Kick-off: four-track robot tank chassis

Schools and hobby builders want a bare tracked base that carries their own electronics. Wheeled kits stop at door thresholds and dig into grass. We will sell a four-track, skid-steered chassis as an assembled kit, without battery or controller. Plan for 1,000 a year.

**What it must do**
- Carry 12 kg on top, also when it bridges a dip and touches the ground only at its two ends.
- Run at 0.3 m/s or more, unladen on the level.
- Turn on the spot with the full payload, on indoor floors and on short grass.
- Climb a 30 mm threshold, forwards or backwards.
- Pass over an object 60 mm high and 150 mm wide between its tracks.
- Survive a track jammed by a stone at full motor torque, with nothing bent for good.
- Let the user mend a damaged track with hand tools.

**Limits**
- At most 750 mm long, 350 mm wide and 150 mm high, to fit classroom shelving.
- Bare mass 2.6 kg, so that a pupil can carry it.
- Dry use with dust and grit; no immersion.

**What it must fit**
- A 12 V supply, 48 W rated in total.
- Customers' driver boards: two-pole headers on 2.5 mm pitch, 3 A a channel. Plus on pole 1 must mean forward on every channel. Headers may sit 100 mm above the mounting surface.
- Boards and brackets on M3 screws, on a flat area of at least 250 x 150 mm.

**Cost**
Aim for a factory cost of 140 euros a kit, with tooling spread over three years.

**Who makes it**
We are a small general metalwork firm with machining, sheet work, welding and assembly. Local suppliers offer castings, plastics and rubber moulding, extrusions, presswork, printing, heat treatment and finishing. Catalogue parts come from the usual distributors.

The designer's answer:

**What the ground asks of the motors**

I allow 3 kg for the chassis, so 15 kg or 147 N stands on four tracks, 37 N on each. Straight running is easy. The turn on the spot sizes the drive, because every track is then dragged sideways.

I place the middle of each track's ground contact 186 mm from the chassis centre lengthways and 130 mm sideways. For the two moments to balance, 186/√(186² + 130²) = 0.82 of the grip acts along the track. With the track's pins 23 mm from the drive axis, each motor needs 37 N x 0.82 x 0.023 m = 0.70 N m times the friction coefficient. Floors at 0.5 to 0.7 ask 0.35 to 0.49 N m, and grass near 0.87 asks about 0.6.

The supply allows 12 W a motor. A 37 mm spur gearmotor at 40:1 gives 150 rpm, 0.5 N m rated and 1.7 N m peak. Half the reduction would double the speed but leave 0.25 N m rated, so every loaded turn on a floor would overload the motors. At 150 rpm, 15 teeth of 9.55 mm pitch give 0.36 m/s. The rated pull is 0.5/0.023 = 22 N a track, and 74 N at the peak.

**Where the motor can go**

The obvious place for the drive is the raised nose wheel, where the track would wrap the sprocket by nearly 120 degrees. But that axle is 59 mm up. Even with the gearbox's 7 mm offset turned upward, its underside would be at 59 + 7 - 18.5 = 47.5 mm, which fails the 60 mm object. Driving a road wheel is lower still.

I put the sprocket on top of the loop instead, 97.5 mm up, with the gearbox hanging below its shaft. Its underside is at 72 mm. The price is a wrap of only 37 degrees, so only one or two links at a time take the pull. I therefore make the tooth flanks steep arcs that push along the link and do not lift it out.

Each loop has three road wheels at 91 mm spacing and a raised idler at both ends. A road wheel alone, with its axle at 23.5 mm, would meet a 30 mm edge above its centre. The sloping run up to the nose idler meets it first. The noses point outward at both ends, so reversing works alike.

**One deck, four units**

Sprung or pivoting units would follow rough ground better, but they add pivots and springs to four assemblies. The cost aim decides for rigid units. Each is a side plate with a bent flange, held under a flat deck by two M4 screws.

The deck is 300 x 200 x 3 mm. Its worst case is the chassis resting on its outermost road wheels, 277 mm from the middle. Half the payload, 59 N, then bends the deck at the first screw row, 70 mm out, with 59 x 207 = 12.2 N m. Slots and holes leave about 99 mm of width there, so the stress is 12,200/(99 x 3²/6) = 82 MPa. The moment enters at the screws near the edges, so I expect about 140 MPa locally. I choose 6061-T6, since the deck needs no bend. At 2 mm those stresses would be 2.25 times as high, and the local one would pass yield.

The side plates are 5052-H32, 2.5 mm, which takes a bend at an inside radius of 2.5 mm. The track's middle is 28 mm from the web's inner face, so a jammed track bends the plate. I estimate 156 MPa at peak torque. A 2 mm plate would see over 240 MPa and stay bent.

Laser cutting suits one deck and four plates a kit: the many holes and windows cost no tooling. Both are anodised.

**A track that can be mended**

A moulded rubber belt is quiet, but one cut scraps the whole loop. I use 73 acetal links a track, joined by headed steel pins, so one link can be replaced with a punch. At 292,000 links a year, an injection mould with side cores for the pin holes pays for itself.

The link is 40 mm wide, with a flat inner face for the wheels, two guide horns and two windows for the teeth. The sprocket's discs stand 17 mm apart, like the wheels', so one bought hexagon post serves both.

Both idler axles sit in 7 mm slots. Together these change the loop length by about 9 mm, roughly one link, and replace a sprung tensioner.

**Wheels, axles and sprocket**

Twenty machined wheels a kit would be heavy and dear. Each wheel is two 2 mm aluminium discs on three posts, with a flanged 4 x 8 x 3 mm ball bearing in each disc. Forty discs a kit, 40,000 a year, justify a progressive die; only the bearing seat is reamed. The axles are turned from cold-drawn 8 mm hexagon bar of stainless 303, which leaves a foot for a spanner.

The sprocket discs are 4,000 of each kind a year, so they are laser-cut. A turned aluminium coupling joins them to the motor shaft. There is no outer bearing: the pull acts 22 mm beyond the gearbox boss, and the gearbox's own bush carries it. That saves a bracket, but bush wear stays open: the maker must permit 22 N rated and 74 N peak there, or an outer bearing is needed.

**Leads**

Each motor has a red and a black lead ending in a two-pole plug, with red in pole 1. The right-hand motors are soldered the other way round at their tags, so plus on pole 1 drives all four tracks forward. One clip keeps a pull off the tags and three more stow the spare length, laid to and fro under the deck. Beyond the first clip there are 365 mm of lead. About 31 mm goes to the nearest 14 mm deck hole and 3 mm through it, which leaves 330 mm above the deck.

**Building and servicing it**

A wheel's discs go on the axle before the outer disc's screws are fitted, so the axle lines up both bearings. Motor, wheels and sprocket go on the side plate. The track is then closed between two road wheels with the idlers slid in, and the idlers are drawn out and clamped. Each finished unit is screwed under the deck while a 3.8 mm pin through deck and flange, 40 mm past the outer screw, squares it. A unit comes off again with two screws, once its leads are unplugged and free of the deck.

**Check against the brief**

- Payload of 12 kg: to be tested. On the level I expect the deck to sag 1.5 mm and the loaded wheels to lean 1.5 degrees.
- Resting on its ends: to be tested. The local 140 MPa is below the deck's 240 MPa yield, but the deck may sag 12 mm; boards that can't follow would need a ribbed deck.
- Speed: met, 0.36 m/s running free; it would take about 12 N of drag on each track to bring that down to 0.3.
- Turn on the spot: to be tested. A floor with a friction of 0.7 asks 0.49 of the rated 0.5 N m, before the track's own losses. Grass takes 0.6 N m, over the motor's rating for as long as the turn lasts. Before release its maker must say how long it bears that, or a stronger one has to be found.
- 30 mm threshold: to be tested, for grip and for a narrow sill that pushes the track up between two road wheels, where the side plate's edge is only 30 mm up. If that edge catches, it must be cut higher.
- 60 mm object: met, 72 mm under the motors, and about 194 mm between the idler screw heads for its 150 mm. Next to the tracks the side plates come down to 16 mm.
- Jammed track: to be tested. The side plate's 156 MPa is just under the 160 MPa yield of 5052-H32 to ASTM B209 but over the 130 of EN 485, so its sheet needs a higher certified yield or more thickness. The pull puts up to 2 x 74 N x sin 61° = 130 N on an idler axle, and the 233 MPa at its step is close to the yield of soft bar, and above the 190 MPa guaranteed for it, so a jam could bend a soft axle. The cold-drawn 303 has a guaranteed yield of 350 MPa, 1.5 times that stress, but wears the tools faster. The coupling's set screws see the full 1.7 N m, and the short wrap could let a tooth jump. The screws' grip is still to be worked out; a jumping tooth would call for a roller to deepen the wrap.
- Track repair: met for tools, with a punch, hexagon keys and a spanner. How well a pin grips again in a seat that its knurl has already cut is to be tested.
- Dust and grit: to be tested. The wheel bearings are shielded, not sealed, and the track pins run open.
- Size: met within 750 x 350 x 150 mm, at most 665 mm long with the idlers drawn out, 301 mm wide over the pin heads and 129 mm high over the deck screws.
- Mass: missed. Deck 0.46, side plates 0.57, gearmotors 0.68, tracks 0.52, wheels and axles 0.46, sprockets 0.12 and small parts 0.09 make 2.9 kg. I keep the 0.3 kg, because thinner plates would bend. I need your answer before release: can you accept 2.9 kg for a pupil to carry?
- Supply: met at rated load, four motors of 12 W at 12 V make 48 W, 3 A each when stalled. A turn on grass draws more, so I must ask you what short peaks the supply allows.
- Driver boards: met for plug, polarity and reach. A single board in the middle is 88 mm from both end holes. Leads 200 mm shorter would reach a header 100 mm up only if it stood no more than about 80 mm to the side of the deck hole, so all four plugs might not get there. The 330 mm above the deck reach √(330² - 100²) = 314 mm sideways, past the deck's farthest corner at 258 mm, but leave more wire to stow.
- Mounting area: met, 300 x 175 mm between the screw heads against 250 x 150, with 4 mm holes and slots for M3.
- Cost: not costed; parts, labour and tooling over 3,000 kits must be summed against the 140 euros before release. Rigid units, stamped wheel discs, a single link mould, shared posts and the missing outer bearing serve it.

design.py (build123d, millimetres) builds the pieces and their assembly, and ends with product, the parts list, where each made piece names the folder of its shop programs. Its other words: bodies: what moves as one, the first standing still; joins: how the copies of a body hold; joints: a tree, each at 0 in the pose drawn; loops: pins that close a linkage; couples: gears, screws, belts and cables; rolls: how it runs on the floor; cables: drawn only; order: each copy with the way it comes from, and how far; show: about six seconds of the product at work; along: threaded on before the wire is fixed; carries: the load of its use; yearly: how many are made in a year; spec: the ratings, loads, sizes and flows of such a product; drives: what moves each axis; tools: tool points with their payload; tolerances: datums, sizes and fits that matter, by piece.

FILE: design.py
"""Four-track robot tank chassis: one deck on four alike track units, each with its own gearmotor."""
import math
from functools import cache

from build123d import *


DECK_T, SHEET, DISC_T = 3, 2.5, 2           # deck; side plates; discs
M3_CLOSE, M3_CLEAR, M4_CLOSE, M5_CLEAR = 3.2, 3.4, 4.3, 5.5
M2, M3, M4, M5 = (2, 0.4), (3, 0.5), (4, 0.7), (5, 0.8)     # diameter, pitch
EDGE = 0.3                                  # chamfer on turned ends and lead-ins

# Deck (x along the chassis, y across)
DECK_L, DECK_W, PLATE_TOP, DECK_CORNER = 300, 200, 122, 7
DECK_TOP = PLATE_TOP + DECK_T
DECK_HOLE = 4                               # spare holes, and the width of the slots
CABLE_HOLE, CABLE_HOLE_X = 14, 88
BOLT_X, BOLT_Y = (70, 100), 91              # two M4 screws a unit
END_X, END_SLOT = 140, 110
CORNER_SLOT_AT, CORNER_SLOT = (128, 78.5), 30
CROSS_SLOT_Y, CROSS_SLOT = 53, 38
ROW_Y = (55.5, 67.5, 79.5)
SPARE_HOLES = [(0, 15.5), (0, ROW_Y[0]), (-BOLT_X[0], 13.5), (-BOLT_X[0], 35.5), (-105.5, 13.5), (-127.5, 35.5),
               (BOLT_X[0], 16.5), (109, 16.5), (END_X, BOLT_Y), (-END_X, BOLT_Y),
               *[(-x, y) for x in BOLT_X for y in ROW_Y], *[(x, ROW_Y[-1]) for x in BOLT_X]]    # each on both sides

# Axes of a track unit: (distance from the middle of the chassis, height)
ROAD_X, ROAD_PITCH, ROAD_Z, IDLER_Z = 95, 91, 23.5, 59
ROADS = [(ROAD_X + k * ROAD_PITCH, ROAD_Z) for k in range(3)]
TAIL, NOSE, SPROCKET = (45, IDLER_Z), (307, IDLER_Z), (139, 97.5)
AXLES, IDLERS = [TAIL, *ROADS, NOSE], [TAIL, NOSE]
TRACK_Y = 130                               # middle of a track

# Gearmotor with the standard face of the 37 mm class: six M3 on a 31 circle, 6 mm shaft with a flat, 7 off centre
GEARBOX_D, GEARBOX_L, CAN_D, CAN_L = 37, 24, 34, 33
MOTOR_PCD, MOTOR_OFFSET, MOTOR_THREAD = 31, 7, 4
BOSS_D, BOSS_L, SHAFT_D, SHAFT_L, SHAFT_FLAT, FLAT_L = 12, 6, 6, 15.5, 5.5, 12
SHAFT_INSIDE, SHAFT_PLAY = 8, 0.02
END_BOSS_D, END_BOSS_L, TAG_R, TAG_L = 8, 2.5, 12.5, 4.5
MOTOR = (SPROCKET[0], SPROCKET[1] - MOTOR_OFFSET)
END_CAP, STAKES, STAKE = (32, 0.4), 4, (3, 0.8)         # the cap lies sunk in the can, whose rim is staked over it
LEAD_D, PLUG, PLUG_PITCH, PLUG_AT = 1.4, (7.8, 7.3, 4.2), 2.5, (60, 66)         # the kit's wire, fitted and ended in a JST XH plug
CLIP, CLIP_LEAD, CLIP_SLIT = (10, 10, 4.5), 3, 1        # stuck under the deck
# The first clip keeps a pull off the motor's tags; the others stow the spare lead, which turns at each LOOP_X
CLIPS_AT, LOOP_X = [(122, 12), (50, 30), (50, 48), (50, PLUG_AT[1])], (20, 91.5, 20)
LEAD_Z = PLATE_TOP - CLIP_LEAD

# Side plate
WEB_Y, BEND_R = 102, SHEET                  # inner face of the web; inside radius of the bend
WEB_TOP = PLATE_TOP - SHEET - BEND_R        # where the bend begins
FLANGE_X, FLANGE_W = (57, 209), 23
FLANGE_BOLTS = [BOLT_X, (167, 197)]         # the second pair is spare
FLANGE_HOLE, FLANGE_HOLE_IN, FLANGE_HOLE_Y = 3.2, 7, 86
SETTING_HOLE_X = END_X                      # under the deck's corner hole: a 3.8 mm pin through both clocks the unit while it is screwed on
LOBE_Z, SCALLOP_Z, SCALLOP_IN, SHOULDER_Z = 15, 30, 23, 96
WEB_OUTLINE = [                             # corners (x, z, radius), from the flange's nose end round to its tail end
    (FLANGE_X[1], WEB_TOP, 0), (199, 113, 2), (224, SHOULDER_Z, 3), (279, SHOULDER_Z, 2), (301, 72, 2), (312, 72, 9), (319, IDLER_Z, 9),
    (ROADS[2][0] + 2, LOBE_Z, 7), (ROADS[2][0] - SCALLOP_IN, SCALLOP_Z, 30), (ROADS[1][0] + SCALLOP_IN, SCALLOP_Z, 30),
    (ROADS[1][0], LOBE_Z, 10), (ROADS[1][0] - SCALLOP_IN, SCALLOP_Z, 30), (ROADS[0][0] + SCALLOP_IN, SCALLOP_Z, 30),
    (ROADS[0][0], LOBE_Z, 10), (30, 46, 20), (30, 79, 20), (70, 81, 30),
    (96, 88, 4), (99, 95, 4), (78, 109, 12), (FLANGE_X[0], 110, 5), (FLANGE_X[0], WEB_TOP, 0)]
WINDOW_X, WINDOW_Z, WINDOW_LEAN, WINDOW_R = [(115, 154), (171, 232)], (55, 71), 6, 4
TOP_WINDOW = [(153, 112, 1.5), (188, 112, 3), (205, 97, 1.5), (180, 99, 10)]
UPRIGHT_SLOT_AT, UPRIGHT_SLOT = (167, 81), (25, 6)
OVAL_FROM_AXLE, OVAL = (2, 14.5), (11, 8)
WEB_HOLE = 3
WEB_HOLES = [(226, 87), (257, 88), (286, 79), (294, 71), (254, 46), (273, 48), (162, 43), (59, 46), (68, 43)]
TAIL_HOLE_AT, TAIL_HOLE = (67, 60), 8
EAR_HOLE_AT = (62, 114.5)                   # next to the bend: drilled after bending
BOSS_HOLE = BOSS_D + 0.5
IDLER_SLOT = 7                              # under the washers; the two slots set the track's length by 9, about one link

# Wheels and sprocket: two discs on three hexagon posts
POST_L, POST_AF, POST_THREAD, POST_CHAMFER = 17, 5, 6, 0.5
DISC_OUT = POST_L / 2 + DISC_T              # outer faces, from the middle of the track
WHEEL_D, WHEEL_POST_R = 38, 9.5
WHEEL_WINDOW_R, WHEEL_WINDOW_ANGLE, WHEEL_WINDOW_CORNER = (9, 15), 64, 2.5
BEARING_D, BEARING_OD, BEARING_W, BEARING_FLANGE = 4, 8, 3, (9.2, 0.6)  # MF84ZZ
BEARING_RACE, BEARING_SEAT = 5.4, BEARING_OD - 0.01     # the inner ring's rim; a light press fit, backed by the flange
BEARING_OUT = DISC_OUT + BEARING_FLANGE[1]
AXLE_D = 6
AXLE_STEP, AXLE_FLOAT, JOURNAL_D = (5, 0.5), 0.5, BEARING_D - 0.02
FOOT_AF, FOOT_L, FOOT_CHAMFER = 8, 3, 0.65  # the hexagon foot bears on the plate with 35 mm2, and takes a spanner
AXLE_SHOULDER = TRACK_Y - BEARING_OUT - WEB_Y - SHEET
AXLE_L = AXLE_SHOULDER + 2 * BEARING_OUT + AXLE_FLOAT
AXLE_FOOT_HOLE, AXLE_TIP_HOLE = (M4, 7, 9), (M2, 5.5, 7)                # thread, tapped, drilled
TEETH, TOOTH_PITCH, SPROCKET_D = 15, 9.55, 49
TOOTH_PLAY, TOOTH_R, ROOT_R = 0.15, 0.9, 0.5    # on each flank; radii at the tip and the root
PITCH_R = TOOTH_PITCH / 2 / math.sin(math.pi / TEETH)
SPROCKET_POST_R, SPROCKET_WINDOW_R, SPROCKET_CHORD, SPROCKET_CORNER = 12.5, 17.5, 10, 1.5
COUPLING_D, COUPLING_AF, COUPLING_GAP, KEY_PLAY = 14, 12, 1, 0.25
COUPLING_Y = WEB_Y + BOSS_L + COUPLING_GAP
COUPLING_L = TRACK_Y + POST_L / 2 - COUPLING_Y
COUPLING_ROUND, SET_SCREW_AT, CENTRE_THREAD = 10, 5.5, 10
BORE_L = SHAFT_L - COUPLING_GAP             # the bore's floor stops on the shaft's end, with the teeth in line with the wheels
SET_SCREW_L, NUT_H, IDLER_WASHER, WHEEL_WASHER = 4, 3.2, (9, 4.3, 0.8), (5, 0.3)

# Track link (x from pin to pin, y across, z toward the tread). The wheels roll on its flat inner face; the teeth enter its two windows.
LINKS, PITCH, TRACK_W = 73, 9.45, 40        # under pull the hinges' play brings the pitch to the sprocket's
KNUCKLE_R, LINK_PLATE, HINGE_GAP = 1.6, 1.9, 0.25
LINK_SWING, STEPS = (-60, 58), 3            # what a free hinge allows, backward and inward; the track's run is worked out in thirds of a pitch
KNUCKLE_Y = (2.3, 6.6, 12.4, 16.2)          # where the knuckles of two links meet
TREAD, TREAD_X, TREAD_W = 2.9, 1.4, (3, 2.2)            # one bar across the whole link: height over the pins, middle, width at foot and top
RIB_W, RIB_H, LINK_FILLET = 1, 1, 0.4
GATE_ROOM = (0.6, 3)                        # a notch in the plate's edge clears the gate's stub on the next link's middle knuckle
LANE_Y, LANE_W = (POST_L + DISC_T) / 2, 3
DRIVE_R = 3.1                               # the windows' ends are arcs about the pins, so that they mesh like the rollers of a chain
HORN_X = 5                                  # guide horns between the discs; their tips lean in by 2 and gather a wheel that strays
HORN = [(0, 4.4, 4.7, 8), (0.4, 3.7, 5, 7.95), (1.5, 3.5, 5.1, 7.9), (4.8, 2.4, 5.2, 6.2)]     # (height, length, y from, y to)
PIN_D, PIN_L, PIN_HEAD, KNURL = 1.2, 39.5, (2.2, 0.4), (1.34, 3)        # the head is on the outer side, with the knurl under it
PIN_SEAT, PIN_HOLE, PIN_LEAD_IN = 1.24, 1.4, 0.2        # holes: the link's own, where only the knurl grips; running
PIN_SEAT_BAND = 0.04                        # either way: the plain shank still passes, and the knurl's crests still cut in
ROOT_D = 2 * (PITCH_R * math.cos(math.pi / TEETH) - KNUCKLE_R)
WINDOW_L = PITCH - 2 * math.sqrt(DRIVE_R ** 2 - KNUCKLE_R ** 2)         # in the roadway: a wheel dips 0.11 as it crosses
WHEEL_PITCH_R = math.hypot(math.sqrt(WHEEL_D ** 2 - WINDOW_L ** 2) / 2 + KNUCKLE_R, TOOTH_PITCH / 2)

UNITS = [(-1, -1), (-1, 1), (1, -1), (1, 1)]            # (end, side); the front is toward -x
UNIT_NAMES = ["front left", "front right", "rear left", "rear right"]
WHEEL_NAMES = ["tail idler", "road wheel 3", "road wheel 2", "road wheel 1", "nose idler"]
UP = (Align.CENTER, Align.CENTER, Align.MIN)
DOWN = (Align.CENTER, Align.CENTER, Align.MAX)


def polar(r, degrees):
    return r * math.cos(math.radians(degrees)), r * math.sin(math.radians(degrees))


def rounded(corners):
    """A face through corners (x, y, radius)."""
    with BuildSketch(mode=Mode.PRIVATE) as sketch:
        with BuildLine():
            Polyline(*[c[:2] for c in corners], close=True)
        make_face()
        for x, y, r in corners:
            if r:
                fillet(sketch.vertices().sort_by_distance((x, y, 0))[0], r)
    return sketch.sketch


def deck_sketch():
    with BuildSketch(mode=Mode.PRIVATE) as sketch:
        Rectangle(DECK_L, DECK_W)
        chamfer(sketch.vertices(), DECK_CORNER)
        with GridLocations(CABLE_HOLE_X, 0, 3, 1):
            Circle(CABLE_HOLE / 2, mode=Mode.SUBTRACT)
        with Locations(*[(end * x, side * BOLT_Y) for end, side in UNITS for x in BOLT_X]):
            Circle(M4_CLOSE / 2, mode=Mode.SUBTRACT)
        with Locations(*[(x, side * y) for x, y in SPARE_HOLES for side in (1, -1)]):
            Circle(DECK_HOLE / 2, mode=Mode.SUBTRACT)
        with GridLocations(2 * END_X, 0, 2, 1):
            SlotOverall(END_SLOT, DECK_HOLE, rotation=90, mode=Mode.SUBTRACT)
        with Locations(*[(x, side * CROSS_SLOT_Y) for x in BOLT_X for side in (1, -1)]):
            SlotOverall(CROSS_SLOT, DECK_HOLE, rotation=90, mode=Mode.SUBTRACT)
        for end in (1, -1):
            for side in (1, -1):
                with Locations((end * CORNER_SLOT_AT[0], side * CORNER_SLOT_AT[1])):
                    SlotOverall(CORNER_SLOT, DECK_HOLE, rotation=-45 * end * side, mode=Mode.SUBTRACT)
    return sketch.sketch


def make_deck():
    with BuildPart() as deck:
        extrude(deck_sketch(), DECK_T)
    return deck.part


def web_sketch():
    """The upright part of a side plate, in (x, z)."""
    low, high = WINDOW_Z
    with BuildSketch(mode=Mode.PRIVATE) as sketch:
        add(rounded(WEB_OUTLINE[::-1]))
        for a, b in WINDOW_X:
            corners = [(a, low), (b, low), (b + WINDOW_LEAN, high), (a + WINDOW_LEAN, high)]
            add(rounded([(*c, WINDOW_R) for c in corners]), mode=Mode.SUBTRACT)
        add(rounded(TOP_WINDOW[::-1]), mode=Mode.SUBTRACT)
        with Locations(UPRIGHT_SLOT_AT):
            SlotOverall(*UPRIGHT_SLOT, rotation=90, mode=Mode.SUBTRACT)
        with Locations(*[(x + OVAL_FROM_AXLE[0], z + OVAL_FROM_AXLE[1]) for x, z in ROADS]):
            SlotOverall(*OVAL, mode=Mode.SUBTRACT)
        with Locations(*ROADS):
            Circle(M4_CLOSE / 2, mode=Mode.SUBTRACT)
        with Locations(*IDLERS):
            SlotOverall(IDLER_SLOT, M4_CLOSE, mode=Mode.SUBTRACT)
        with Locations(*WEB_HOLES):
            Circle(WEB_HOLE / 2, mode=Mode.SUBTRACT)
        with Locations(TAIL_HOLE_AT):
            Circle(TAIL_HOLE / 2, mode=Mode.SUBTRACT)
        with Locations(SPROCKET):
            Circle(BOSS_HOLE / 2, mode=Mode.SUBTRACT)
        with Locations(MOTOR), PolarLocations(MOTOR_PCD / 2, 6):
            Circle(M3_CLEAR / 2, mode=Mode.SUBTRACT)
    return sketch.sketch


def flange_holes():
    """(x, distance in from the web's inner face, diameter)"""
    bolts = [(x, WEB_Y - BOLT_Y, M4_CLOSE) for pair in FLANGE_BOLTS for x in pair]
    spare = [(x, WEB_Y - FLANGE_HOLE_Y, FLANGE_HOLE) for a, b in FLANGE_BOLTS for x in (a + FLANGE_HOLE_IN, b - FLANGE_HOLE_IN)]
    return [*bolts, *spare, (SETTING_HOLE_X, WEB_Y - BOLT_Y, DECK_HOLE)]


def make_side_plate_right():
    """The web's inner face is y = 0, the nose points to +x, and the flange to +y."""
    with BuildPart() as plate:
        extrude(Plane.XZ * web_sketch(), SHEET, dir=(0, -1, 0))
        with BuildSketch(Plane.YZ.offset(FLANGE_X[0])):
            with Locations((BEND_R, WEB_TOP)):
                Circle(BEND_R + SHEET)
                Circle(BEND_R, mode=Mode.SUBTRACT)
                Rectangle(BEND_R + SHEET, BEND_R + SHEET, align=(Align.MAX, Align.MIN), mode=Mode.INTERSECT)
            with Locations((BEND_R, PLATE_TOP)):
                Rectangle(FLANGE_W - BEND_R - SHEET, SHEET, align=(Align.MIN, Align.MAX))
        extrude(amount=FLANGE_X[1] - FLANGE_X[0])
        for x, y, d in flange_holes():
            with Locations((x, y, PLATE_TOP)):
                Hole(d / 2, SHEET)
        with Locations(Plane.XZ), Locations(EAR_HOLE_AT):
            Hole(WEB_HOLE / 2, SHEET)
    return plate.part


def make_side_plate_left():
    with BuildPart() as plate:
        add(make_side_plate_right())
        mirror(about=Plane.XZ, mode=Mode.REPLACE)
    return plate.part


def wheel_window():
    inner, outer = WHEEL_WINDOW_R
    half = WHEEL_WINDOW_ANGLE / 2
    with BuildSketch(mode=Mode.PRIVATE) as sketch:
        Circle(outer)
        Circle(inner, mode=Mode.SUBTRACT)
        Polygon((0, 0), polar(2 * outer, -half), polar(2 * outer, half), align=None, mode=Mode.INTERSECT)
        fillet(sketch.vertices(), WHEEL_WINDOW_CORNER)
    return sketch.sketch


def make_wheel_disc():
    with BuildPart() as disc:
        with BuildSketch():
            Circle(WHEEL_D / 2)
            with PolarLocations(0, 3, start_angle=60):
                add(wheel_window(), mode=Mode.SUBTRACT)
        extrude(amount=DISC_T)
        with Locations((0, 0, DISC_T)):
            CounterSinkHole(BEARING_SEAT / 2, BEARING_OD / 2 + EDGE, counter_sink_angle=90)
        with PolarLocations(WHEEL_POST_R, 3):
            Hole(M3_CLEAR / 2)
    return disc.part


def tooth_sketch():
    """One tooth along +x. Below the line of the pins each flank is the seat of a window's end; above it, the arc on which that end
    swings out about the other pin. A flank so steep pushes along the link, and needs no pull from the slack run to stay in mesh."""
    pin_x, seat = PITCH_R * math.cos(math.pi / TEETH), DRIVE_R + TOOTH_PLAY
    pins = [(pin_x, side * TOOTH_PITCH / 2) for side in (1, -1)]
    with BuildSketch(mode=Mode.PRIVATE) as tip:
        with Locations((pin_x, 0)):
            Rectangle(SPROCKET_D / 2 - pin_x, TOOTH_PITCH, align=(Align.MIN, Align.CENTER))
        for pin in pins:
            with Locations(pin):
                Circle(TOOTH_PITCH - seat, mode=Mode.INTERSECT)
        fillet(tip.vertices().group_by(Axis.X)[-1], TOOTH_R)
    with BuildSketch(mode=Mode.PRIVATE) as tooth:
        with Locations((pin_x, 0)):
            Rectangle(seat - ROOT_R, TOOTH_PITCH, align=(Align.MAX, Align.CENTER))
        with Locations(*pins):
            Circle(seat, mode=Mode.SUBTRACT)
        add(tip.sketch)
    return tooth.sketch


def sprocket_sketch(inner):
    """Toothed disc with three segment windows; the inner one is keyed on the coupling's flats."""
    with BuildSketch(mode=Mode.PRIVATE) as window:
        Circle(SPROCKET_WINDOW_R)
        with Locations((SPROCKET_CHORD, 0)):
            Rectangle(SPROCKET_D, SPROCKET_D, align=(Align.MIN, Align.CENTER), mode=Mode.INTERSECT)
        fillet(window.vertices().group_by(Axis.X)[0], SPROCKET_CORNER)
    with BuildSketch(mode=Mode.PRIVATE) as bore:
        Circle((COUPLING_D + KEY_PLAY if inner else M5_CLEAR) / 2)
        if inner:
            Rectangle(COUPLING_AF + KEY_PLAY, SPROCKET_D, mode=Mode.INTERSECT)
    with BuildSketch(mode=Mode.PRIVATE) as sketch:
        Circle(ROOT_D / 2)
        with PolarLocations(0, TEETH):
            add(tooth_sketch())
        fillet([v for v in sketch.vertices() if abs(math.hypot(v.X, v.Y) - ROOT_D / 2) < 0.01], ROOT_R)
        with PolarLocations(0, 3, start_angle=60):
            add(window.sketch, mode=Mode.SUBTRACT)
        with PolarLocations(SPROCKET_POST_R, 3):
            Circle(M3_CLOSE / 2, mode=Mode.SUBTRACT)
        add(bore.sketch, mode=Mode.SUBTRACT)
    return sketch.sketch


def make_inner_sprocket_disc():
    with BuildPart() as disc:
        extrude(sprocket_sketch(inner=True), DISC_T)
    return disc.part


def make_outer_sprocket_disc():
    with BuildPart() as disc:
        extrude(sprocket_sketch(inner=False), DISC_T)
    return disc.part


def core_d(thread):
    return round(thread[0] - thread[1], 2)


def drill_point(d):
    return d / 2 / math.tan(math.radians(59))


def tapped_hole(thread, tapped, drilled):
    """A blind tapped hole from z = 0 down, with the drill's point."""
    r, core = thread[0] / 2, core_d(thread) / 2
    with BuildPart(mode=Mode.PRIVATE) as hole:
        with BuildSketch(Plane.XZ):
            Polygon((0, 0), (0, -drilled - drill_point(2 * core)), (core, -drilled), (core, -tapped), (r, -tapped), (r, 0), align=None)
        revolve(axis=Axis.Z)
    return hole.part


def make_axle():
    """z = 0 bears on the side plate. The step touches the bearing's inner ring only."""
    step_d, step_l = AXLE_STEP
    with BuildPart() as axle:
        Cylinder(FOOT_AF / math.sqrt(3), FOOT_L, align=UP)
        chamfer(axle.edges().filter_by(GeomType.CIRCLE), FOOT_CHAMFER)
        with BuildSketch():
            RegularPolygon(FOOT_AF / 2, 6, major_radius=False)
        extrude(amount=FOOT_L, mode=Mode.INTERSECT)
        Cylinder(AXLE_D / 2, AXLE_SHOULDER - step_l, align=UP)
        Cylinder(step_d / 2, AXLE_SHOULDER, align=UP)
        Cylinder(JOURNAL_D / 2, AXLE_L, align=UP)
        chamfer(axle.edges().sort_by(Axis.Z)[-1], EDGE)
        with Locations(Rot(180, 0, 0)):
            add(tapped_hole(*AXLE_FOOT_HOLE), mode=Mode.SUBTRACT)
        with Locations((0, 0, AXLE_L)):
            add(tapped_hole(*AXLE_TIP_HOLE), mode=Mode.SUBTRACT)
    return axle.part


def make_coupling():
    """z = 0 faces the motor. Set screws along +x (on the shaft's flat) and +y; two flats drive the inner disc."""
    bore = SHAFT_D / 2
    with BuildPart() as coupling:
        Cylinder(COUPLING_D / 2, COUPLING_L, align=UP)
        chamfer(coupling.edges().filter_by(GeomType.CIRCLE), EDGE)
        with Locations((0, 0, COUPLING_ROUND)), PolarLocations(COUPLING_AF / 2, 2):
            Box(COUPLING_D, COUPLING_D, COUPLING_L, align=(Align.MIN, Align.CENTER, Align.MIN), mode=Mode.SUBTRACT)
        with BuildSketch(Plane.XZ):
            Polygon((0, 0), (bore + EDGE, 0), (bore, EDGE), (bore, BORE_L), (0, BORE_L), align=None)
        revolve(axis=Axis.Z, mode=Mode.SUBTRACT)
        with Locations((0, 0, COUPLING_L)):
            add(tapped_hole(M5, CENTRE_THREAD, COUPLING_L - BORE_L), mode=Mode.SUBTRACT)
        with Locations((0, 0, SET_SCREW_AT)), Locations(Rot(0, 90, 0), Rot(-90, 0, 0)):
            Cylinder(M3[0] / 2, COUPLING_D, align=UP, mode=Mode.SUBTRACT)
    return coupling.part


def knuckles():
    """(x of its pin, y from, y to): five knuckles on the link's own pin, four on the next link's."""
    edges = [-TRACK_W / 2, *[-y for y in KNUCKLE_Y[::-1]], *KNUCKLE_Y, TRACK_W / 2]
    play = lambda y: 0 if abs(y) == TRACK_W / 2 else HINGE_GAP / 2
    return [(PITCH * (k % 2), a + play(a), b - play(b)) for k, (a, b) in enumerate(zip(edges, edges[1:]))]


def tread_sketch():
    """The bar's section in (x, z), from the plane of the pins up."""
    foot, top = (w / 2 for w in TREAD_W)
    with BuildSketch(mode=Mode.PRIVATE) as tread:
        Polygon((TREAD_X - foot, 0), (TREAD_X + foot, 0), (TREAD_X + top, TREAD), (TREAD_X - top, TREAD), align=None)
    return tread.sketch


def knuckle_rooms():
    """The room of the last link's four knuckles, under the tread."""
    clear = KNUCKLE_R + HINGE_GAP
    with BuildPart(mode=Mode.PRIVATE) as rooms:
        for _, a, b in knuckles()[1::2]:
            with BuildSketch(Plane.XZ.offset(HINGE_GAP - a)):
                Circle(clear)
                Rectangle(2 * clear, clear, align=(Align.CENTER, Align.MAX))
            extrude(amount=a - b - 2 * HINGE_GAP)
    return rooms.part


def link_body():
    """The link without its pin holes; the mould parts at z = 0."""
    length, plate_top = PITCH - KNUCKLE_R - HINGE_GAP, LINK_PLATE - KNUCKLE_R
    with BuildSketch(mode=Mode.PRIVATE) as window:
        with Locations((PITCH / 2, -KNUCKLE_R)):
            Rectangle(PITCH, LINK_PLATE + LINK_FILLET, align=(Align.CENTER, Align.MIN))
        with Locations((0, 0), (PITCH, 0)):
            Circle(DRIVE_R, mode=Mode.SUBTRACT)
    with BuildPart(mode=Mode.PRIVATE) as link:
        with BuildSketch(Plane.XZ) as section:
            with Locations((0, -KNUCKLE_R)):
                Rectangle(length, LINK_PLATE, align=Align.MIN)
            add(tread_sketch())
            fillet(section.vertices().sort_by_distance((TREAD_X + TREAD_W[0] / 2, plate_top, 0))[0], LINK_FILLET)
            fillet(section.vertices().group_by(Axis.Y)[-1], LINK_FILLET)
        extrude(amount=TRACK_W / 2, both=True)
        add(knuckle_rooms(), mode=Mode.SUBTRACT)
        for x, a, b in knuckles():
            with BuildSketch(Plane.XZ.offset(-a)):
                with Locations((x, 0)):
                    Circle(KNUCKLE_R)
                with Locations((x, -KNUCKLE_R)):
                    Rectangle(PITCH / 2, LINK_PLATE, align=(Align.MAX if x else Align.MIN, Align.MIN))
            extrude(amount=a - b)
        with Locations(*[(length, side * y, plate_top) for y in KNUCKLE_Y for side in (1, -1)]):
            Box(length - KNUCKLE_R - 2 * HINGE_GAP, RIB_W, RIB_H, align=(Align.MAX, Align.CENTER, Align.MIN))
        with Locations((length, 0, 0)):
            Box(*GATE_ROOM, 2 * KNUCKLE_R, align=(Align.MAX, Align.CENTER, Align.CENTER), mode=Mode.SUBTRACT)
        for side in (1, -1):
            extrude(Plane.XZ.offset(side * LANE_Y) * window.sketch, LANE_W / 2, both=True, mode=Mode.SUBTRACT)
            for height, size, a, b in HORN:
                with BuildSketch(Plane.XY.offset(-KNUCKLE_R - height)), Locations((HORN_X, side * (a + b) / 2)):
                    RectangleRounded(size, b - a, LINK_FILLET)
            loft(ruled=True)
    return link.part


def pin_holes():
    """The room of the two pins, as the mould's side cores form it, with a lead-in at each edge of the track."""
    with BuildPart(mode=Mode.PRIVATE) as holes:
        with Locations(Rot(-90, 0, 0), Rot(90, 0, 0)):
            Cylinder(PIN_SEAT / 2, TRACK_W / 2, align=UP)
            with Locations((0, 0, TRACK_W / 2)):
                Cone(PIN_SEAT / 2, PIN_SEAT / 2 + PIN_LEAD_IN, PIN_LEAD_IN, align=DOWN)
            with Locations((PITCH, 0, 0)):
                Cylinder(PIN_HOLE / 2, TRACK_W / 2, align=UP)
    return holes.part


def make_track_link():
    with BuildPart() as link:
        add(link_body())
        add(pin_holes(), mode=Mode.SUBTRACT)
    return link.part


# Bought parts. The gearmotor's origin is on its output axis, in its mounting face; its centre lies toward +x.
def motor_holes():
    return [(MOTOR_OFFSET + x, y) for x, y in (polar(MOTOR_PCD / 2, 30 + 60 * k) for k in range(6))]


def make_gearbox():
    with BuildPart() as gearbox:
        with Locations((MOTOR_OFFSET, 0, 0)):
            Cylinder(GEARBOX_D / 2, GEARBOX_L, align=DOWN)
        chamfer(gearbox.edges().filter_by(GeomType.CIRCLE), 0.8)
        Cylinder(BOSS_D / 2, BOSS_L, align=UP)
        with Locations((0, 0, -SHAFT_INSIDE)):
            Cylinder(SHAFT_D / 2 + SHAFT_PLAY, SHAFT_INSIDE + BOSS_L, align=UP, mode=Mode.SUBTRACT)
        with Locations(*motor_holes()):
            Cylinder(M3[0] / 2, MOTOR_THREAD, align=DOWN, mode=Mode.SUBTRACT)
    return gearbox.part


def make_motor():
    end = -GEARBOX_L - CAN_L
    with BuildPart() as motor:
        with Locations((MOTOR_OFFSET, 0, end)):
            Cylinder(CAN_D / 2, CAN_L, align=UP)
            fillet(motor.edges().filter_by(GeomType.CIRCLE).sort_by(Axis.Z)[-1], 1.5)
            chamfer(motor.edges().filter_by(GeomType.CIRCLE).sort_by(Axis.Z)[0], 0.4)
            Cylinder(END_CAP[0] / 2, END_CAP[1], align=UP, mode=Mode.SUBTRACT)
            with PolarLocations(CAN_D / 2, STAKES, start_angle=45):
                Box(STAKE[0], STAKE[0], STAKE[1], align=UP, mode=Mode.SUBTRACT)
        with Locations((MOTOR_OFFSET, 0, end + END_CAP[1])):
            Cylinder(END_BOSS_D / 2, END_BOSS_L, align=DOWN)
            fillet(motor.edges().filter_by(GeomType.CIRCLE).sort_by(Axis.Z)[0], 1.2)
            Cylinder(1, END_BOSS_L + 1, align=DOWN)
            with PolarLocations(TAG_R, 2):  # solder tags in their bushes
                Cylinder(2.5, 0.8, align=DOWN)
                Box(0.5, 2.8, TAG_L + END_CAP[1], align=DOWN)
    return motor.part


def make_motor_shaft():
    tip = BOSS_L + SHAFT_L
    with BuildPart() as shaft:
        with Locations((0, 0, -SHAFT_INSIDE)):
            Cylinder((SHAFT_D - SHAFT_PLAY) / 2, SHAFT_INSIDE + tip, align=UP)
        chamfer(shaft.edges().sort_by(Axis.Z)[-1], 0.4)
        with Locations((SHAFT_FLAT - SHAFT_D / 2, 0, tip)):
            Box(SHAFT_D, SHAFT_D, FLAT_L, align=(Align.MIN, Align.CENTER, Align.MAX), mode=Mode.SUBTRACT)
    return shaft.part


def make_post():
    """Hexagon spacer, tapped M3 at both ends."""
    with BuildPart() as post:
        Cylinder(POST_AF / math.sqrt(3), POST_L, align=UP)
        chamfer(post.edges().filter_by(GeomType.CIRCLE), POST_CHAMFER)
        with BuildSketch():
            RegularPolygon(POST_AF / 2, 6, major_radius=False)
        extrude(amount=POST_L, mode=Mode.INTERSECT)
        Hole(core_d(M3) / 2)
        Cylinder(M3[0] / 2, POST_THREAD, align=UP, mode=Mode.SUBTRACT)
        with Locations((0, 0, POST_L)):
            Cylinder(M3[0] / 2, POST_THREAD, align=DOWN, mode=Mode.SUBTRACT)
    return post.part


def make_supply_plug():
    """Two poles, keyed by its ribs; the leads enter at x = 0. Pole 1, toward -y, takes the red lead."""
    with BuildPart() as plug:
        Box(*PLUG, align=(Align.MIN, Align.CENTER, Align.CENTER))
        with Locations((PLUG[0] / 2, 0, -PLUG[2] / 2)), GridLocations(0, 2 * PLUG_PITCH, 1, 2):
            Box(PLUG[0] - 2, 0.8, 0.8, align=DOWN)
        with Locations((PLUG[0], 0, 0)), GridLocations(0, PLUG_PITCH, 1, 2):
            Box(PLUG[0], 1, 1, mode=Mode.SUBTRACT)
    return plug.part


def make_lead_clip():
    """z = 0 sticks to the deck; the two leads are pressed in through its slits."""
    with BuildPart() as clip:
        Box(*CLIP, align=DOWN)
        with Locations((0, 0, -CLIP_LEAD)), GridLocations(0, PLUG_PITCH, 1, 2):
            Cylinder(LEAD_D / 2, CLIP[0], rotation=(0, 90, 0), mode=Mode.SUBTRACT)
            Box(CLIP[0], CLIP_SLIT, CLIP[2], align=DOWN, mode=Mode.SUBTRACT)
    return clip.part


def make_bearing_inner_ring():
    with BuildPart() as ring:
        Cylinder(BEARING_RACE / 2, BEARING_W, align=DOWN)
        Hole(BEARING_D / 2)
    return ring.part


def make_bearing_outer_ring():
    """z = 0 is the flanged face."""
    with BuildPart() as ring:
        Cylinder(BEARING_OD / 2, BEARING_W, align=DOWN)
        Cylinder(BEARING_FLANGE[0] / 2, BEARING_FLANGE[1], align=DOWN)
        Hole(BEARING_RACE / 2 + 0.02)
    return ring.part


def hexagon_socket(af, top, depth):
    with BuildPart(mode=Mode.PRIVATE) as socket:
        with BuildSketch(Plane.XY.offset(top)):
            RegularPolygon(af / 2, 6, major_radius=False)
        extrude(amount=-depth)
    return socket.part


def cap_screw(d, length):
    """ISO 4762"""
    head, key = {2: (3.8, 1.5), 3: (5.5, 2.5), 4: (7, 3), 5: (8.5, 4)}[d]
    with BuildPart() as screw:
        Cylinder(head / 2, d, align=UP)
        chamfer(screw.edges().sort_by(Axis.Z)[-1], 0.09 * d)
        Cylinder(d / 2, length, align=DOWN)
        chamfer(screw.edges().sort_by(Axis.Z)[0], 0.12 * d)
        add(hexagon_socket(key, d, 0.55 * d), mode=Mode.SUBTRACT)
    return screw.part


def make_post_screw_thread_lock():
    return cap_screw(3, 6)


def make_motor_screw_thread_lock():
    return cap_screw(3, 5)


def make_axle_screw_thread_lock():
    return cap_screw(4, 8)


def make_deck_screw_thread_lock():
    return cap_screw(4, 10)


def make_wheel_screw_thread_lock():
    """With its captive washer, whose underside is z = 0."""
    with BuildPart() as screw:
        Cylinder(WHEEL_WASHER[0] / 2, WHEEL_WASHER[1], align=UP)
        with Locations((0, 0, WHEEL_WASHER[1])):
            add(cap_screw(2, 5))
    return screw.part


def make_sprocket_screw_thread_lock():
    return cap_screw(5, 10)


def make_set_screw_thread_lock():
    with BuildPart() as screw:
        Cylinder(M3[0] / 2, SET_SCREW_L, align=DOWN)
        chamfer(screw.edges().sort_by(Axis.Z)[0], 0.36)
        add(hexagon_socket(1.5, 0, 1.5), mode=Mode.SUBTRACT)
    return screw.part


def make_deck_nut():
    with BuildPart() as nut:
        with BuildSketch():
            RegularPolygon(7 / 2, 6, major_radius=False)
        extrude(amount=NUT_H)
        with BuildSketch(Plane.XZ):
            Polygon((2, 0), (3.5, 0), (4.2, 0.5), (4.2, NUT_H - 0.5), (3.5, NUT_H), (2, NUT_H), align=None)
        revolve(axis=Axis.Z, mode=Mode.INTERSECT)
    return nut.part


def make_idler_washer():
    outside, inside, thickness = IDLER_WASHER
    with BuildPart() as washer:
        Cylinder(outside / 2, thickness, align=UP)
        Hole(inside / 2)
    return washer.part


def make_track_pin():
    """z = 0 is under the head. The knurl is drawn plain, at its crests."""
    with BuildPart() as pin:
        Cylinder(PIN_D / 2, PIN_L, align=DOWN)
        chamfer(pin.edges().sort_by(Axis.Z)[0], PIN_LEAD_IN)
        Cylinder(KNURL[0] / 2, KNURL[1], align=DOWN)
        Cylinder(PIN_HEAD[0] / 2, PIN_HEAD[1], align=UP)
    return pin.part


@cache
def pin_centres(travel=0):
    """The pins of one loop in (x, z), toward the nose from the one that has travelled so far past the middle road wheel.
    The taut track takes up the hinges' play."""
    wheels = [(c, PITCH_R if c == SPROCKET else WHEEL_PITCH_R) for c in (ROADS[2], NOSE, SPROCKET, TAIL, ROADS[0])]
    normals = []                            # outward, on the run from each wheel to the next
    for (a, ra), (b, rb) in zip(wheels, wheels[1:] + wheels[:1]):
        normals.append(math.atan2(b[1] - a[1], b[0] - a[0]) - math.acos((ra - rb) / math.dist(a, b)))
    arcs = [[start, start + (stop - start) % math.tau] for start, stop in zip(normals[-1:] + normals, normals)]
    heel = math.acos((ROAD_Z - TREAD) / WHEEL_PITCH_R)      # the pins leave the ground run so far before an outer road wheel
    arcs[0][0], arcs[-1][1] = arcs[0][0] - heel, arcs[-1][1] + heel
    path = [(ROADS[1][0] + travel, TREAD)]
    for ((x, z), r), (start, stop) in zip(wheels, arcs):
        path += [(x + r * math.cos(turn), z + r * math.sin(turn)) for turn in (start + (stop - start) * i / 60 for i in range(61))]

    def step_off(pitch):
        pins, k = [path[0]], 0
        while len(pins) <= LINKS:
            while math.dist(path[(k + 1) % len(path)], pins[-1]) < pitch:
                k += 1
            a, b = complex(*path[k % len(path)]), complex(*path[(k + 1) % len(path)])
            way = (b - a) / abs(b - a)
            off = (complex(*pins[-1]) - a) / way
            pin = a + way * (off.real + math.sqrt(pitch ** 2 - off.imag ** 2))
            pins.append((pin.real, pin.imag))
        return pins

    pitch = PITCH
    for _ in range(6):
        pitch += (path[0][0] - step_off(pitch)[-1][0]) / LINKS
    return step_off(pitch)[:-1]


TAUT_PITCH = math.dist(*pin_centres()[:2])


def on_axis(unit, at, y, turn=0):
    """A place on an axis of a unit, y from the chassis' middle; z points outward, and x down before the turn."""
    end, side = unit
    return Location(Plane((end * at[0], side * y, at[1]), x_dir=(0, 0, -1), z_dir=(0, side, 0))) * Rot(0, 0, turn)


def link_places(unit, way=0):
    """A unit's links, each at its own pin, once the chassis has run so many mm forward."""
    end, side = unit
    pins = [Vector(end * x, side * TRACK_Y, z) for x, z in pin_centres(end * way)][::-end * side]
    return [Location(Plane(a, x_dir=b - a, z_dir=(b - a).cross(Vector(0, side, 0)))) for a, b in zip(pins, pins[1:] + pins[:1])]


@cache
def track_bends(unit, step=0):
    """The inward angle at each pin, once the chassis has run so many steps forward. After a whole pitch each link lies where its neighbour lay."""
    links, part = divmod(step, STEPS)
    if links:
        bends, shift = track_bends(unit, part), -unit[1] * links % LINKS
        return bends[shift:] + bends[:shift]
    ways = [place.x_axis.direction for place in link_places(unit, part * TAUT_PITCH / STEPS)]
    return [a.get_signed_angle(b, Vector(0, unit[1], 0)) for a, b in zip(ways[-1:] + ways, ways)]


def nearest_link(unit, x, z):
    middles = [(place * Pos(PITCH / 2, 0, 0)).position for place in link_places(unit)]
    return min(range(LINKS), key=lambda k: math.hypot(middles[k].X - x, middles[k].Z - z))


def sprocket_turn(unit):
    """The turn that brings a gap between two teeth to the topmost pin."""
    x, z = max(pin_centres(), key=lambda pin: pin[1])
    return unit[0] * unit[1] * math.degrees(math.atan2(x - SPROCKET[0], z - SPROCKET[1])) + 360 / TEETH


def posts_of(hub, radius):
    return [hub * Rot(0, 0, 120 * k) * Pos(radius, 0, 0) for k in range(3)]

FLIP = Rot(180, 0, 0)
WHEEL_TURN = (0, 0, 0, 0, 180)

if __name__ == "__main__":
    deck, plate_left, plate_right = make_deck(), make_side_plate_left(), make_side_plate_right()
    wheel_disc, post, axle, coupling = make_wheel_disc(), make_post(), make_axle(), make_coupling()
    inner_disc, outer_disc, link, pin = make_inner_sprocket_disc(), make_outer_sprocket_disc(), make_track_link(), make_track_pin()
    gearbox, motor, shaft, plug, clip = make_gearbox(), make_motor(), make_motor_shaft(), make_supply_plug(), make_lead_clip()
    inner_ring, outer_ring, washer, nut = make_bearing_inner_ring(), make_bearing_outer_ring(), make_idler_washer(), make_deck_nut()
    post_screw, motor_screw, axle_screw = make_post_screw_thread_lock(), make_motor_screw_thread_lock(), make_axle_screw_thread_lock()
    wheel_screw, sprocket_screw, set_screw = make_wheel_screw_thread_lock(), make_sprocket_screw_thread_lock(), make_set_screw_thread_lock()
    deck_screw = make_deck_screw_thread_lock()

    plates = {unit: Location((0, unit[1] * WEB_Y, 0), (0, 0, 90 - 90 * unit[0])) for unit in UNITS}
    bolts = [(end * x, side * BOLT_Y) for end, side in UNITS for x in BOLT_X]
    motors = [on_axis(unit, SPROCKET, WEB_Y) for unit in UNITS]
    couplings = [on_axis(unit, SPROCKET, COUPLING_Y, sprocket_turn(unit)) for unit in UNITS]
    sprockets = [place * Pos(0, 0, TRACK_Y - COUPLING_Y) for place in couplings]
    axles = [on_axis(unit, at, WEB_Y + SHEET) for unit in UNITS for at in AXLES]
    washers = [IDLER_WASHER[2] * (at in IDLERS) for unit in UNITS for at in AXLES]
    wheels = [on_axis(unit, at, TRACK_Y, turn + 90 + 90 * unit[0]) for unit in UNITS for at, turn in zip(AXLES, WHEEL_TURN)]
    posts = [p for hub in wheels for p in posts_of(hub, WHEEL_POST_R)] + [p for hub in sprockets for p in posts_of(hub, SPROCKET_POST_R)]
    links = [place for unit in UNITS for place in link_places(unit)]
    sides = (FLIP, Location())              # inner, outer

    assembly = Compound(children=[
        Location((0, 0, PLATE_TOP)) * deck,  # Deck-1
        *[plates[unit] * plate_left for unit in UNITS if unit[0] == unit[1]],  # Side plate left
        *[plates[unit] * plate_right for unit in UNITS if unit[0] != unit[1]],  # Side plate right
        *[Location((x, y, DECK_TOP)) * deck_screw for x, y in bolts],  # Deck screw, thread lock
        *[Location((x, y, PLATE_TOP - SHEET - NUT_H)) * nut for x, y in bolts],  # Deck nut
        *[place * gearbox for place in motors],  # Gearbox
        *[place * motor for place in motors],  # Motor
        *[place * Pos(0, 0, WEB_Y - COUPLING_Y) * shaft for place in couplings],  # Motor shaft
        *[place * Pos(x, y, SHEET) * motor_screw for place in motors for x, y in motor_holes()],  # Motor screw, thread lock
        *[Location((end * PLUG_AT[0], side * PLUG_AT[1], LEAD_Z), (0, 0, 90 - 90 * end)) * plug for end, side in UNITS],  # Supply plug
        *[Location((end * x, side * y, PLATE_TOP)) * clip for end, side in UNITS for x, y in CLIPS_AT],  # Lead clip
        *[place * coupling for place in couplings],  # Coupling
        *[place * Pos(0, 0, SET_SCREW_AT) * way * Pos(0, 0, tip + SET_SCREW_L) * set_screw for place in couplings
          for way, tip in ((Rot(0, 90, 0), SHAFT_FLAT - SHAFT_D / 2), (Rot(-90, 0, 0), (SHAFT_D - SHAFT_PLAY) / 2))],  # Set screw, thread lock
        *[hub * Pos(0, 0, -DISC_OUT) * inner_disc for hub in sprockets],  # Inner sprocket disc
        *[hub * Pos(0, 0, POST_L / 2) * outer_disc for hub in sprockets],  # Outer sprocket disc
        *[hub * Pos(0, 0, DISC_OUT) * sprocket_screw for hub in sprockets],  # Sprocket screw, thread lock
        *[place * axle for place in axles],  # Axle
        *[on_axis(unit, at, WEB_Y) * FLIP * washer for unit in UNITS for at in IDLERS],  # Idler washer
        *[place * FLIP * Pos(0, 0, SHEET + under) * axle_screw for place, under in zip(axles, washers)],  # Axle screw, thread lock
        *[place * Pos(0, 0, AXLE_L) * wheel_screw for place in axles],  # Wheel screw, thread lock
        *[hub * side * Pos(0, 0, POST_L / 2) * wheel_disc for hub in wheels for side in sides],  # Wheel disc
        *[hub * side * Pos(0, 0, BEARING_OUT) * inner_ring for hub in wheels for side in sides],  # Bearing inner ring
        *[hub * side * Pos(0, 0, BEARING_OUT) * outer_ring for hub in wheels for side in sides],  # Bearing outer ring
        *[place * Location((0, 0, -POST_L / 2), (0, 0, 30)) * post for place in posts],  # Post
        *[place * side * Pos(0, 0, DISC_OUT) * post_screw for place in posts for side in sides],  # Post screw, thread lock
        *[place * link for place in links],  # Track link
        *[place * Location((0, TRACK_W / 2, 0), (-90, 0, 0)) * pin for place in links],  # Track pin
    ])


def copies(piece, group, size=1):
    """The names of that group of a piece's copies; groups count from 0."""
    return [f"{piece}-{group * size + k + 1}" for k in range(size)]


def put(names, way, travel):
    return {"put": names, "from": list(way), "travel": travel}


def sprocket_steps(u, side):
    """Two discs are joined by their three posts and screwed to the coupling."""
    screws = copies("Post screw, thread lock", WHEELS + u, 6)
    out, inward = (0, side, 0), (0, -side, 0)
    return [{"put": copies("Inner sprocket disc", u)}, put(copies("Post", WHEELS + u, 3), out, 10), put(screws[0::2], inward, 10),
            put(copies("Outer sprocket disc", u), out, 10), put(screws[1::2], out, 10), put(copies("Coupling", u), inward, 30),
            put(copies("Sprocket screw, thread lock", u), out, 15)]


def wheel_groups(name, w, side):
    """Each disc takes its bearing first. The axle is the pilot: it lines both bearings up before the outer disc's screws go in."""
    discs, inners, outers = (copies(piece, w, 2) for piece in ("Wheel disc", "Bearing inner ring", "Bearing outer ring"))
    screws = copies("Post screw, thread lock", w, 6)
    out, inward = (0, side, 0), (0, -side, 0)
    return [{"group": f"{name}, inner half", "steps": [{"put": [discs[0]]}, put([inners[0], outers[0]], inward, 8),
                                                       put(copies("Post", w, 3), out, 10), put(screws[0::2], inward, 10)]},
            {"group": f"{name}, outer half", "steps": [{"put": [discs[1]]}, put([inners[1], outers[1]], out, 8)]},
            {"group": name, "steps": [{"put": copies("Axle", w)}, put([f"@{name}, inner half"], out, 30), put([f"@{name}, outer half"], out, 10),
                                      put(screws[1::2], out, 10), put(copies("Wheel screw, thread lock", w), out, 10)]}]


def track_steps(u, unit):
    """Link by link round the wheels, each pinned to the last. The closing link, between two road wheels, swings in under the first one's tread."""
    row = list(zip(copies("Track link", u, LINKS), copies("Track pin", u, LINKS), link_places(unit)))
    (first_link, first_pin, _), *others, (last_link, last_pin, last) = row[FIRST_LINK:] + row[:FIRST_LINK]
    out, down = Vector(0, unit[1], 0), Vector(0, 0, -1)
    steps = [put([first_link], down, 12)]
    for link, pin, place in others:
        steps += [put([link], place.z_axis.direction, 12), put([pin], out, 45)]
    steps.append({"put": [last_link], "turn": {"at": list(last.position), "axis": list(out), "angle": CLOSING_SWING},
                  "path": [list((last * Rot(0, CLOSING_SWING, 0)).x_axis.direction * 3), list(down * -12), list(out * 45)]})
    return [*steps, put([last_pin, first_pin], out, 45)]


def hinge(name, unit, at):
    return {"name": name, "type": "hinge", "on": "frame", "moves": name, "at": [unit[0] * at[0], unit[1] * TRACK_Y, at[1]], "axis": [0, 1, 0]}


# The link of each track that lies flat on the floor throughout one turn of the sprocket
GROUND_LINKS = {unit: nearest_link(unit, unit[0] * ROADS[1][0] - TEETH / 2 * TAUT_PITCH, TREAD) for unit in UNITS}


def track_hinges(unit):
    """(pin, link that carries, link that swings, sense): from the ground link both halves of the loop run up to the last pin, which closes it."""
    first = GROUND_LINKS[unit]
    ahead = [(first + k, first + k - 1, first + k, 1) for k in range(1, LINKS // 2 + 1)]
    behind = [(first - k, first - k, first - k - 1, -1) for k in range(LINKS - len(ahead))]
    return [(pin % LINKS, on % LINKS, moves % LINKS, sense) for pin, on, moves, sense in ahead + behind]


def track_joints(name, unit):
    """The joints of one track, and the pin that closes its loop."""
    places, bends, first = link_places(unit), track_bends(unit), GROUND_LINKS[unit]
    travel = {"name": f"{name} track", "type": "slide", "on": "frame", "moves": f"{name} link {first + 1}", "at": list(places[first].position),
              "axis": [1, 0, 0], "range": [-PITCH, (TEETH + 1) * PITCH]}
    *hinges, last = [{"name": f"{name} pin {pin + 1}", "type": "hinge", "on": f"{name} link {on + 1}", "moves": f"{name} link {moves + 1}",
                      "at": list(places[pin].position), "axis": [0, sense * unit[1], 0], "range": [swing - bends[pin] for swing in LINK_SWING],
                      "limp": True} for pin, on, moves, sense in track_hinges(unit)]
    return [travel, *hinges], {"between": [last["on"], last["moves"]], "at": last["at"], "axis": last["axis"]}


def lead(unit, pole):
    """Soldered to a motor's upper (1) or lower (-1) tag; through the first clip, then to and fro through the other three to its plug."""
    end, side = unit
    tag_y, tag_z = WEB_Y - GEARBOX_L - CAN_L - TAG_L, MOTOR[1] + pole * TAG_R
    (grip_x, there), *stows = CLIPS_AT
    lane = end * pole * PLUG_PITCH / 2      # the front plugs face the other way, so their leads change places ahead of the first clip
    there += lane
    under_deck = [(grip_x + CLIP[0] / 2, there, -1, 0), (grip_x - CLIP[0] / 2, there, -1, 0)]
    for (stow_x, back), turn_x, way in zip(stows, LOOP_X, (-1, 1, -1)):
        back += way * lane
        under_deck += [(turn_x, there, way, 0), (turn_x + way * (back - there) / 2, (there + back) / 2, 0, 1),
                       (turn_x, back, -way, 0), (stow_x, back, -way, 0)]
        there = back
    under_deck.append((PLUG_AT[0], there, 1, 0))
    return {"d": LEAD_D, "finish": "red plastic" if pole == side else "black plastic", "through": [
        ["frame", [end * MOTOR[0], side * tag_y, tag_z], [0, -side, 0]],
        ["frame", [end * MOTOR[0], side * (tag_y - 15), (tag_z + LEAD_Z) / 2], [0, -side, 2 - pole]],
        *[["frame", [end * x, side * y, LEAD_Z], [end * dx, side * dy, 0]] for x, y, dx, dy in under_deck]]}


# The track is closed with both idlers slid in. Each is then drawn out by its foot with a spanner, and clamped, until the track carries 10 N:
# a push of 2 N in the middle of the long upper run deflects it by 8.
bodies, joints, loops, couples, joins, drives, order = {"frame": ["Deck-1"]}, [], [], [], [], [], []
WHEELS, FIRST_LINK, CLOSING_SWING = len(UNITS) * len(AXLES), 5, 35
for u, (unit, name) in enumerate(zip(UNITS, UNIT_NAMES)):
    end, side = unit
    out, inward = (0, side, 0), (0, -side, 0)
    links, pins = copies("Track link", u, LINKS), copies("Track pin", u, LINKS)

    sprocket = f"{name} sprocket"
    bodies[sprocket] = [*[f"{piece}-{u + 1}" for piece in ("Inner sprocket disc", "Outer sprocket disc", "Coupling", "Motor shaft", "Sprocket screw, thread lock")],
                        *copies("Set screw, thread lock", u, 2), *copies("Post", WHEELS + u, 3), *copies("Post screw, thread lock", WHEELS + u, 6)]
    joints.append(hinge(sprocket, unit, SPROCKET))
    # 22 N of pull a track at the rated torque, and 0.36 m/s running free. With the full payload a spin on the spot asks 0.35 to 0.5 N m
    # on floors, and 0.6 on turf for as long as the turn lasts.
    drives.append({"joint": sprocket, "by": [f"Gearbox-{u + 1}", f"Motor shaft-{u + 1}"], "rated": 0.5, "peak": 1.7, "speed": 900})
    order.append({"group": sprocket, "steps": sprocket_steps(u, side)})

    bodies.update({f"{name} link {k + 1}": [link, pin] for k, (link, pin) in enumerate(zip(links, pins))})
    joins += [[pin, link, "press"] for pin, link in zip(pins, links)]
    chain, closing = track_joints(name, unit)
    joints += chain
    loops.append(closing)
    couples.append({"follows": f"{name} track", "drive": sprocket, "ratio": -TEETH * TAUT_PITCH / 360,
                    "between": [links[nearest_link(unit, end * SPROCKET[0], SPROCKET[1] + PITCH_R)], f"Outer sprocket disc-{u + 1}"]})

    wheel_steps = []
    for k, (at, kind) in enumerate(zip(AXLES, WHEEL_NAMES)):
        w, wheel = u * len(AXLES) + k, f"{name} {kind}"
        discs, outers = copies("Wheel disc", w, 2), copies("Bearing outer ring", w, 2)
        bodies[wheel] = [*discs, *outers, *copies("Post", w, 3), *copies("Post screw, thread lock", w, 6)]
        joints.append(hinge(wheel, unit, at))
        joins += [[ring, disc, "press"] for ring, disc in zip(outers, discs)]
        if at in ROADS:
            couples.append({"follows": wheel, "drive": f"{name} track", "friction": True,
                            "between": [discs[1], links[nearest_link(unit, end * at[0], TREAD)]]})
        order += wheel_groups(wheel, w, side)
        washer_step = [put(copies("Idler washer", u * len(IDLERS) + IDLERS.index(at)), inward, 8)] if at in IDLERS else []
        wheel_steps += [put([f"@{wheel}"], out, 20), *washer_step, put(copies("Axle screw, thread lock", w), inward, 12)]

    joins += [[clip, "Deck-1", "glue"] for clip in copies("Lead clip", u, len(CLIPS_AT))]
    set_screw_ways = [on_axis(unit, SPROCKET, 0, sprocket_turn(unit) + turn).x_axis.direction for turn in (0, 90)]
    order.append({"group": f"{name} unit", "steps": [
        {"put": copies(f"Side plate {'left' if end == side else 'right'}", u // 2)},
        put([f"{piece}-{u + 1}" for piece in ("Gearbox", "Motor", "Motor shaft")], inward, 30), put(copies("Motor screw, thread lock", u, 6), out, 25),
        *wheel_steps, put([f"@{sprocket}"], out, 40),
        *[put([screw], way, 8) for screw, way in zip(copies("Set screw, thread lock", u, 2), set_screw_ways)], *track_steps(u, unit)]})

order.append({"put": ["Deck-1"]})
for u, name in enumerate(UNIT_NAMES):
    order += [put([f"@{name} unit"], (0, 0, -1), 30), put(copies("Deck screw, thread lock", u, 2), (0, 0, 1), 12),
              put(copies("Deck nut", u, 2), (0, 0, -1), 8), put(copies("Lead clip", u, len(CLIPS_AT)), (0, 0, -1), 15),
              put(copies("Supply plug", u), (0, 0, -1), 15)]


def run(step):
    """The chassis has run so many steps forward: each pin takes the bend of its new place, and the idlers turn with the links that wrap them."""
    way = step * TAUT_PITCH / STEPS
    move = {"roll": way}
    for unit, name in zip(UNITS, UNIT_NAMES):
        move[f"{name} sprocket"] = -360 * step / (TEETH * STEPS)
        move.update({f"{name} {kind}": -math.degrees(way / WHEEL_PITCH_R) for at, kind in zip(AXLES, WHEEL_NAMES) if at in IDLERS})
        now, drawn = track_bends(unit, step), track_bends(unit)
        move.update({f"{name} pin {pin + 1}": round(now[pin] - drawn[pin], 3) for pin, *_ in track_hinges(unit)[:-1]})
    return {"move": move, "seconds": 0.12, "steady": True}


def threaded(thread, start, end, male=False):
    return {"male": male, "d": thread[0], "pitch": thread[1], "from": list(start), "to": list(end)}


BLUE = {"material": "aluminium 5052-H32", "finish": "#0f5fc0 anodised aluminium"}
DECK_ALLOY = "aluminium 6061-T6"
GEARMOTOR = "geared DC motor 37 mm, 12 V 12 W, 40:1, 150 rpm"
BEARING = "flanged ball bearing MF84ZZ 4x8x3"
product = {
    "name": "Four-track robot tank chassis",
    "yearly": 1000,
    "pieces": {
        "Deck": {"folder": "deck", **BLUE, "material": DECK_ALLOY},
        "Side plate left": {"folder": "side_plate_left", **BLUE},
        "Side plate right": {"folder": "side_plate_right", **BLUE},
        "Wheel disc": {"folder": "wheel_disc", **BLUE},
        "Inner sprocket disc": {"folder": "inner_sprocket_disc", **BLUE},
        "Outer sprocket disc": {"folder": "outer_sprocket_disc", **BLUE},
        "Axle": {"folder": "axle", "material": "stainless steel 303, cold-drawn, yield at least 350 MPa", "finish": "stainless steel"},
        "Coupling": {"folder": "coupling", "material": "aluminium 6061-T6", "finish": "aluminium"},
        "Track link": {"folder": "track_link", "material": "acetal (POM)", "finish": "black plastic"},
        "Track pin": {"bought": "headed hinge pin 1.2 x 39.5, knurled to 1.34 +-0.02 under the head", "finish": "stainless steel",
                      "material": "stainless spring steel 301", "grams": 0.37},
        "Post": {"bought": "hexagon spacer M3 x 17, 5 AF, female at both ends", "finish": "aluminium", "material": "aluminium 6061-T6", "grams": 0.7,
                 "threads": [threaded(M3, (0, 0, 0), (0, 0, POST_THREAD)), threaded(M3, (0, 0, POST_L), (0, 0, POST_L - POST_THREAD))]},
        "Gearbox": {"bought": GEARMOTOR, "finish": "chrome", "material": "steel", "grams": 85,
                    "threads": [threaded(M3, (x, y, 0), (x, y, -MOTOR_THREAD)) for x, y in motor_holes()]},
        "Motor": {"bought": GEARMOTOR, "finish": "#b4b07c plated steel", "material": "steel", "grams": 80},
        "Motor shaft": {"bought": GEARMOTOR, "finish": "steel", "material": "steel", "grams": 6},
        "Supply plug": {"bought": "DC supply plug JST XH, 2 poles, 12 V 3 A", "finish": "white plastic", "material": "PA6", "grams": 0.3},
        "Lead clip": {"bought": "self-adhesive cable clip 10 x 10, for two leads of 1.4", "finish": "black plastic", "material": "PA6", "grams": 0.4},
        "Bearing inner ring": {"bought": BEARING, "finish": "steel", "material": "bearing steel 100Cr6", "grams": 0.2},
        "Bearing outer ring": {"bought": BEARING, "finish": "steel", "material": "bearing steel 100Cr6", "grams": 0.45},
        "Deck screw, thread lock": {"bought": "ISO4762 M4x10", "finish": "stainless steel"},
        "Deck nut": {"bought": "ISO4032 M4", "finish": "stainless steel"},
        "Motor screw, thread lock": {"bought": "ISO4762 M3x5", "finish": "stainless steel"},
        "Set screw, thread lock": {"bought": "ISO4026 M3x4"},
        "Sprocket screw, thread lock": {"bought": "ISO4762 M5x10", "finish": "stainless steel"},
        "Axle screw, thread lock": {"bought": "ISO4762 M4x8", "finish": "stainless steel"},
        "Idler washer": {"bought": "ISO7089 M4", "finish": "stainless steel"},
        "Wheel screw, thread lock": {"bought": "socket cap screw with captive washer (sems) M2 x 5", "finish": "stainless steel",
                                     "material": "stainless steel 304", "grams": 0.3, "threads": [threaded(M2, (0, 0, 0), (0, 0, WHEEL_WASHER[1] - 5), male=True)]},
        "Post screw, thread lock": {"bought": "ISO4762 M3x6", "finish": "stainless steel"},
    },
    "tolerances": {"Track link": {"features": [{"at": [0, (a + b) / 2, 0], "size": [-PIN_SEAT_BAND, PIN_SEAT_BAND]} for _, a, b in knuckles()[::2]]}},
    "bodies": bodies,
    "joins": joins,
    "joints": joints,
    "loops": loops,
    "couples": couples,
    "drives": drives,
    "tools": [{"on": "Deck-1", "at": [0, 0, DECK_TOP], "payload_kg": 12}],
    # With the full payload the deck sags 1.5 on the level, and carries 140 MPa when bridged on the outermost road wheels.
    # A jammed track at the peak torque takes a side plate to 156 MPa. Both stay elastic.
    "carries": [{"on": ["Deck-1"], "newtons": 118}],
    "rolls": {"along": [-1, 0, 0], "wheels": []},
    # The chassis is sold without battery, fuse, switch or controller. One rail: 12 V from the user's H-bridges, one channel a motor,
    # 1 A rated and 3 A stalled, through that motor's two-pole plug and its red and black 22 AWG leads. Beyond the first clip each pair is
    # 365 long. It comes stowed in the other three clips; passed up through the nearest 14 hole, it reaches 330 over the deck to the driver's header.
    # Red lies in pole 1 of every plug. The right side is soldered the other way round at the motors' tags, so that plus on pole 1
    # drives all four tracks forward. No brakes, encoders or sensors.
    "cables": [lead(unit, pole) for unit in UNITS for pole in (1, -1)],
    "order": order,
    "show": [run(step + 1) for step in range(TEETH * STEPS)],
    "spec": {"size": [None, 300, 130], "grams": 2600, "volts": 12, "watts": 48},
}
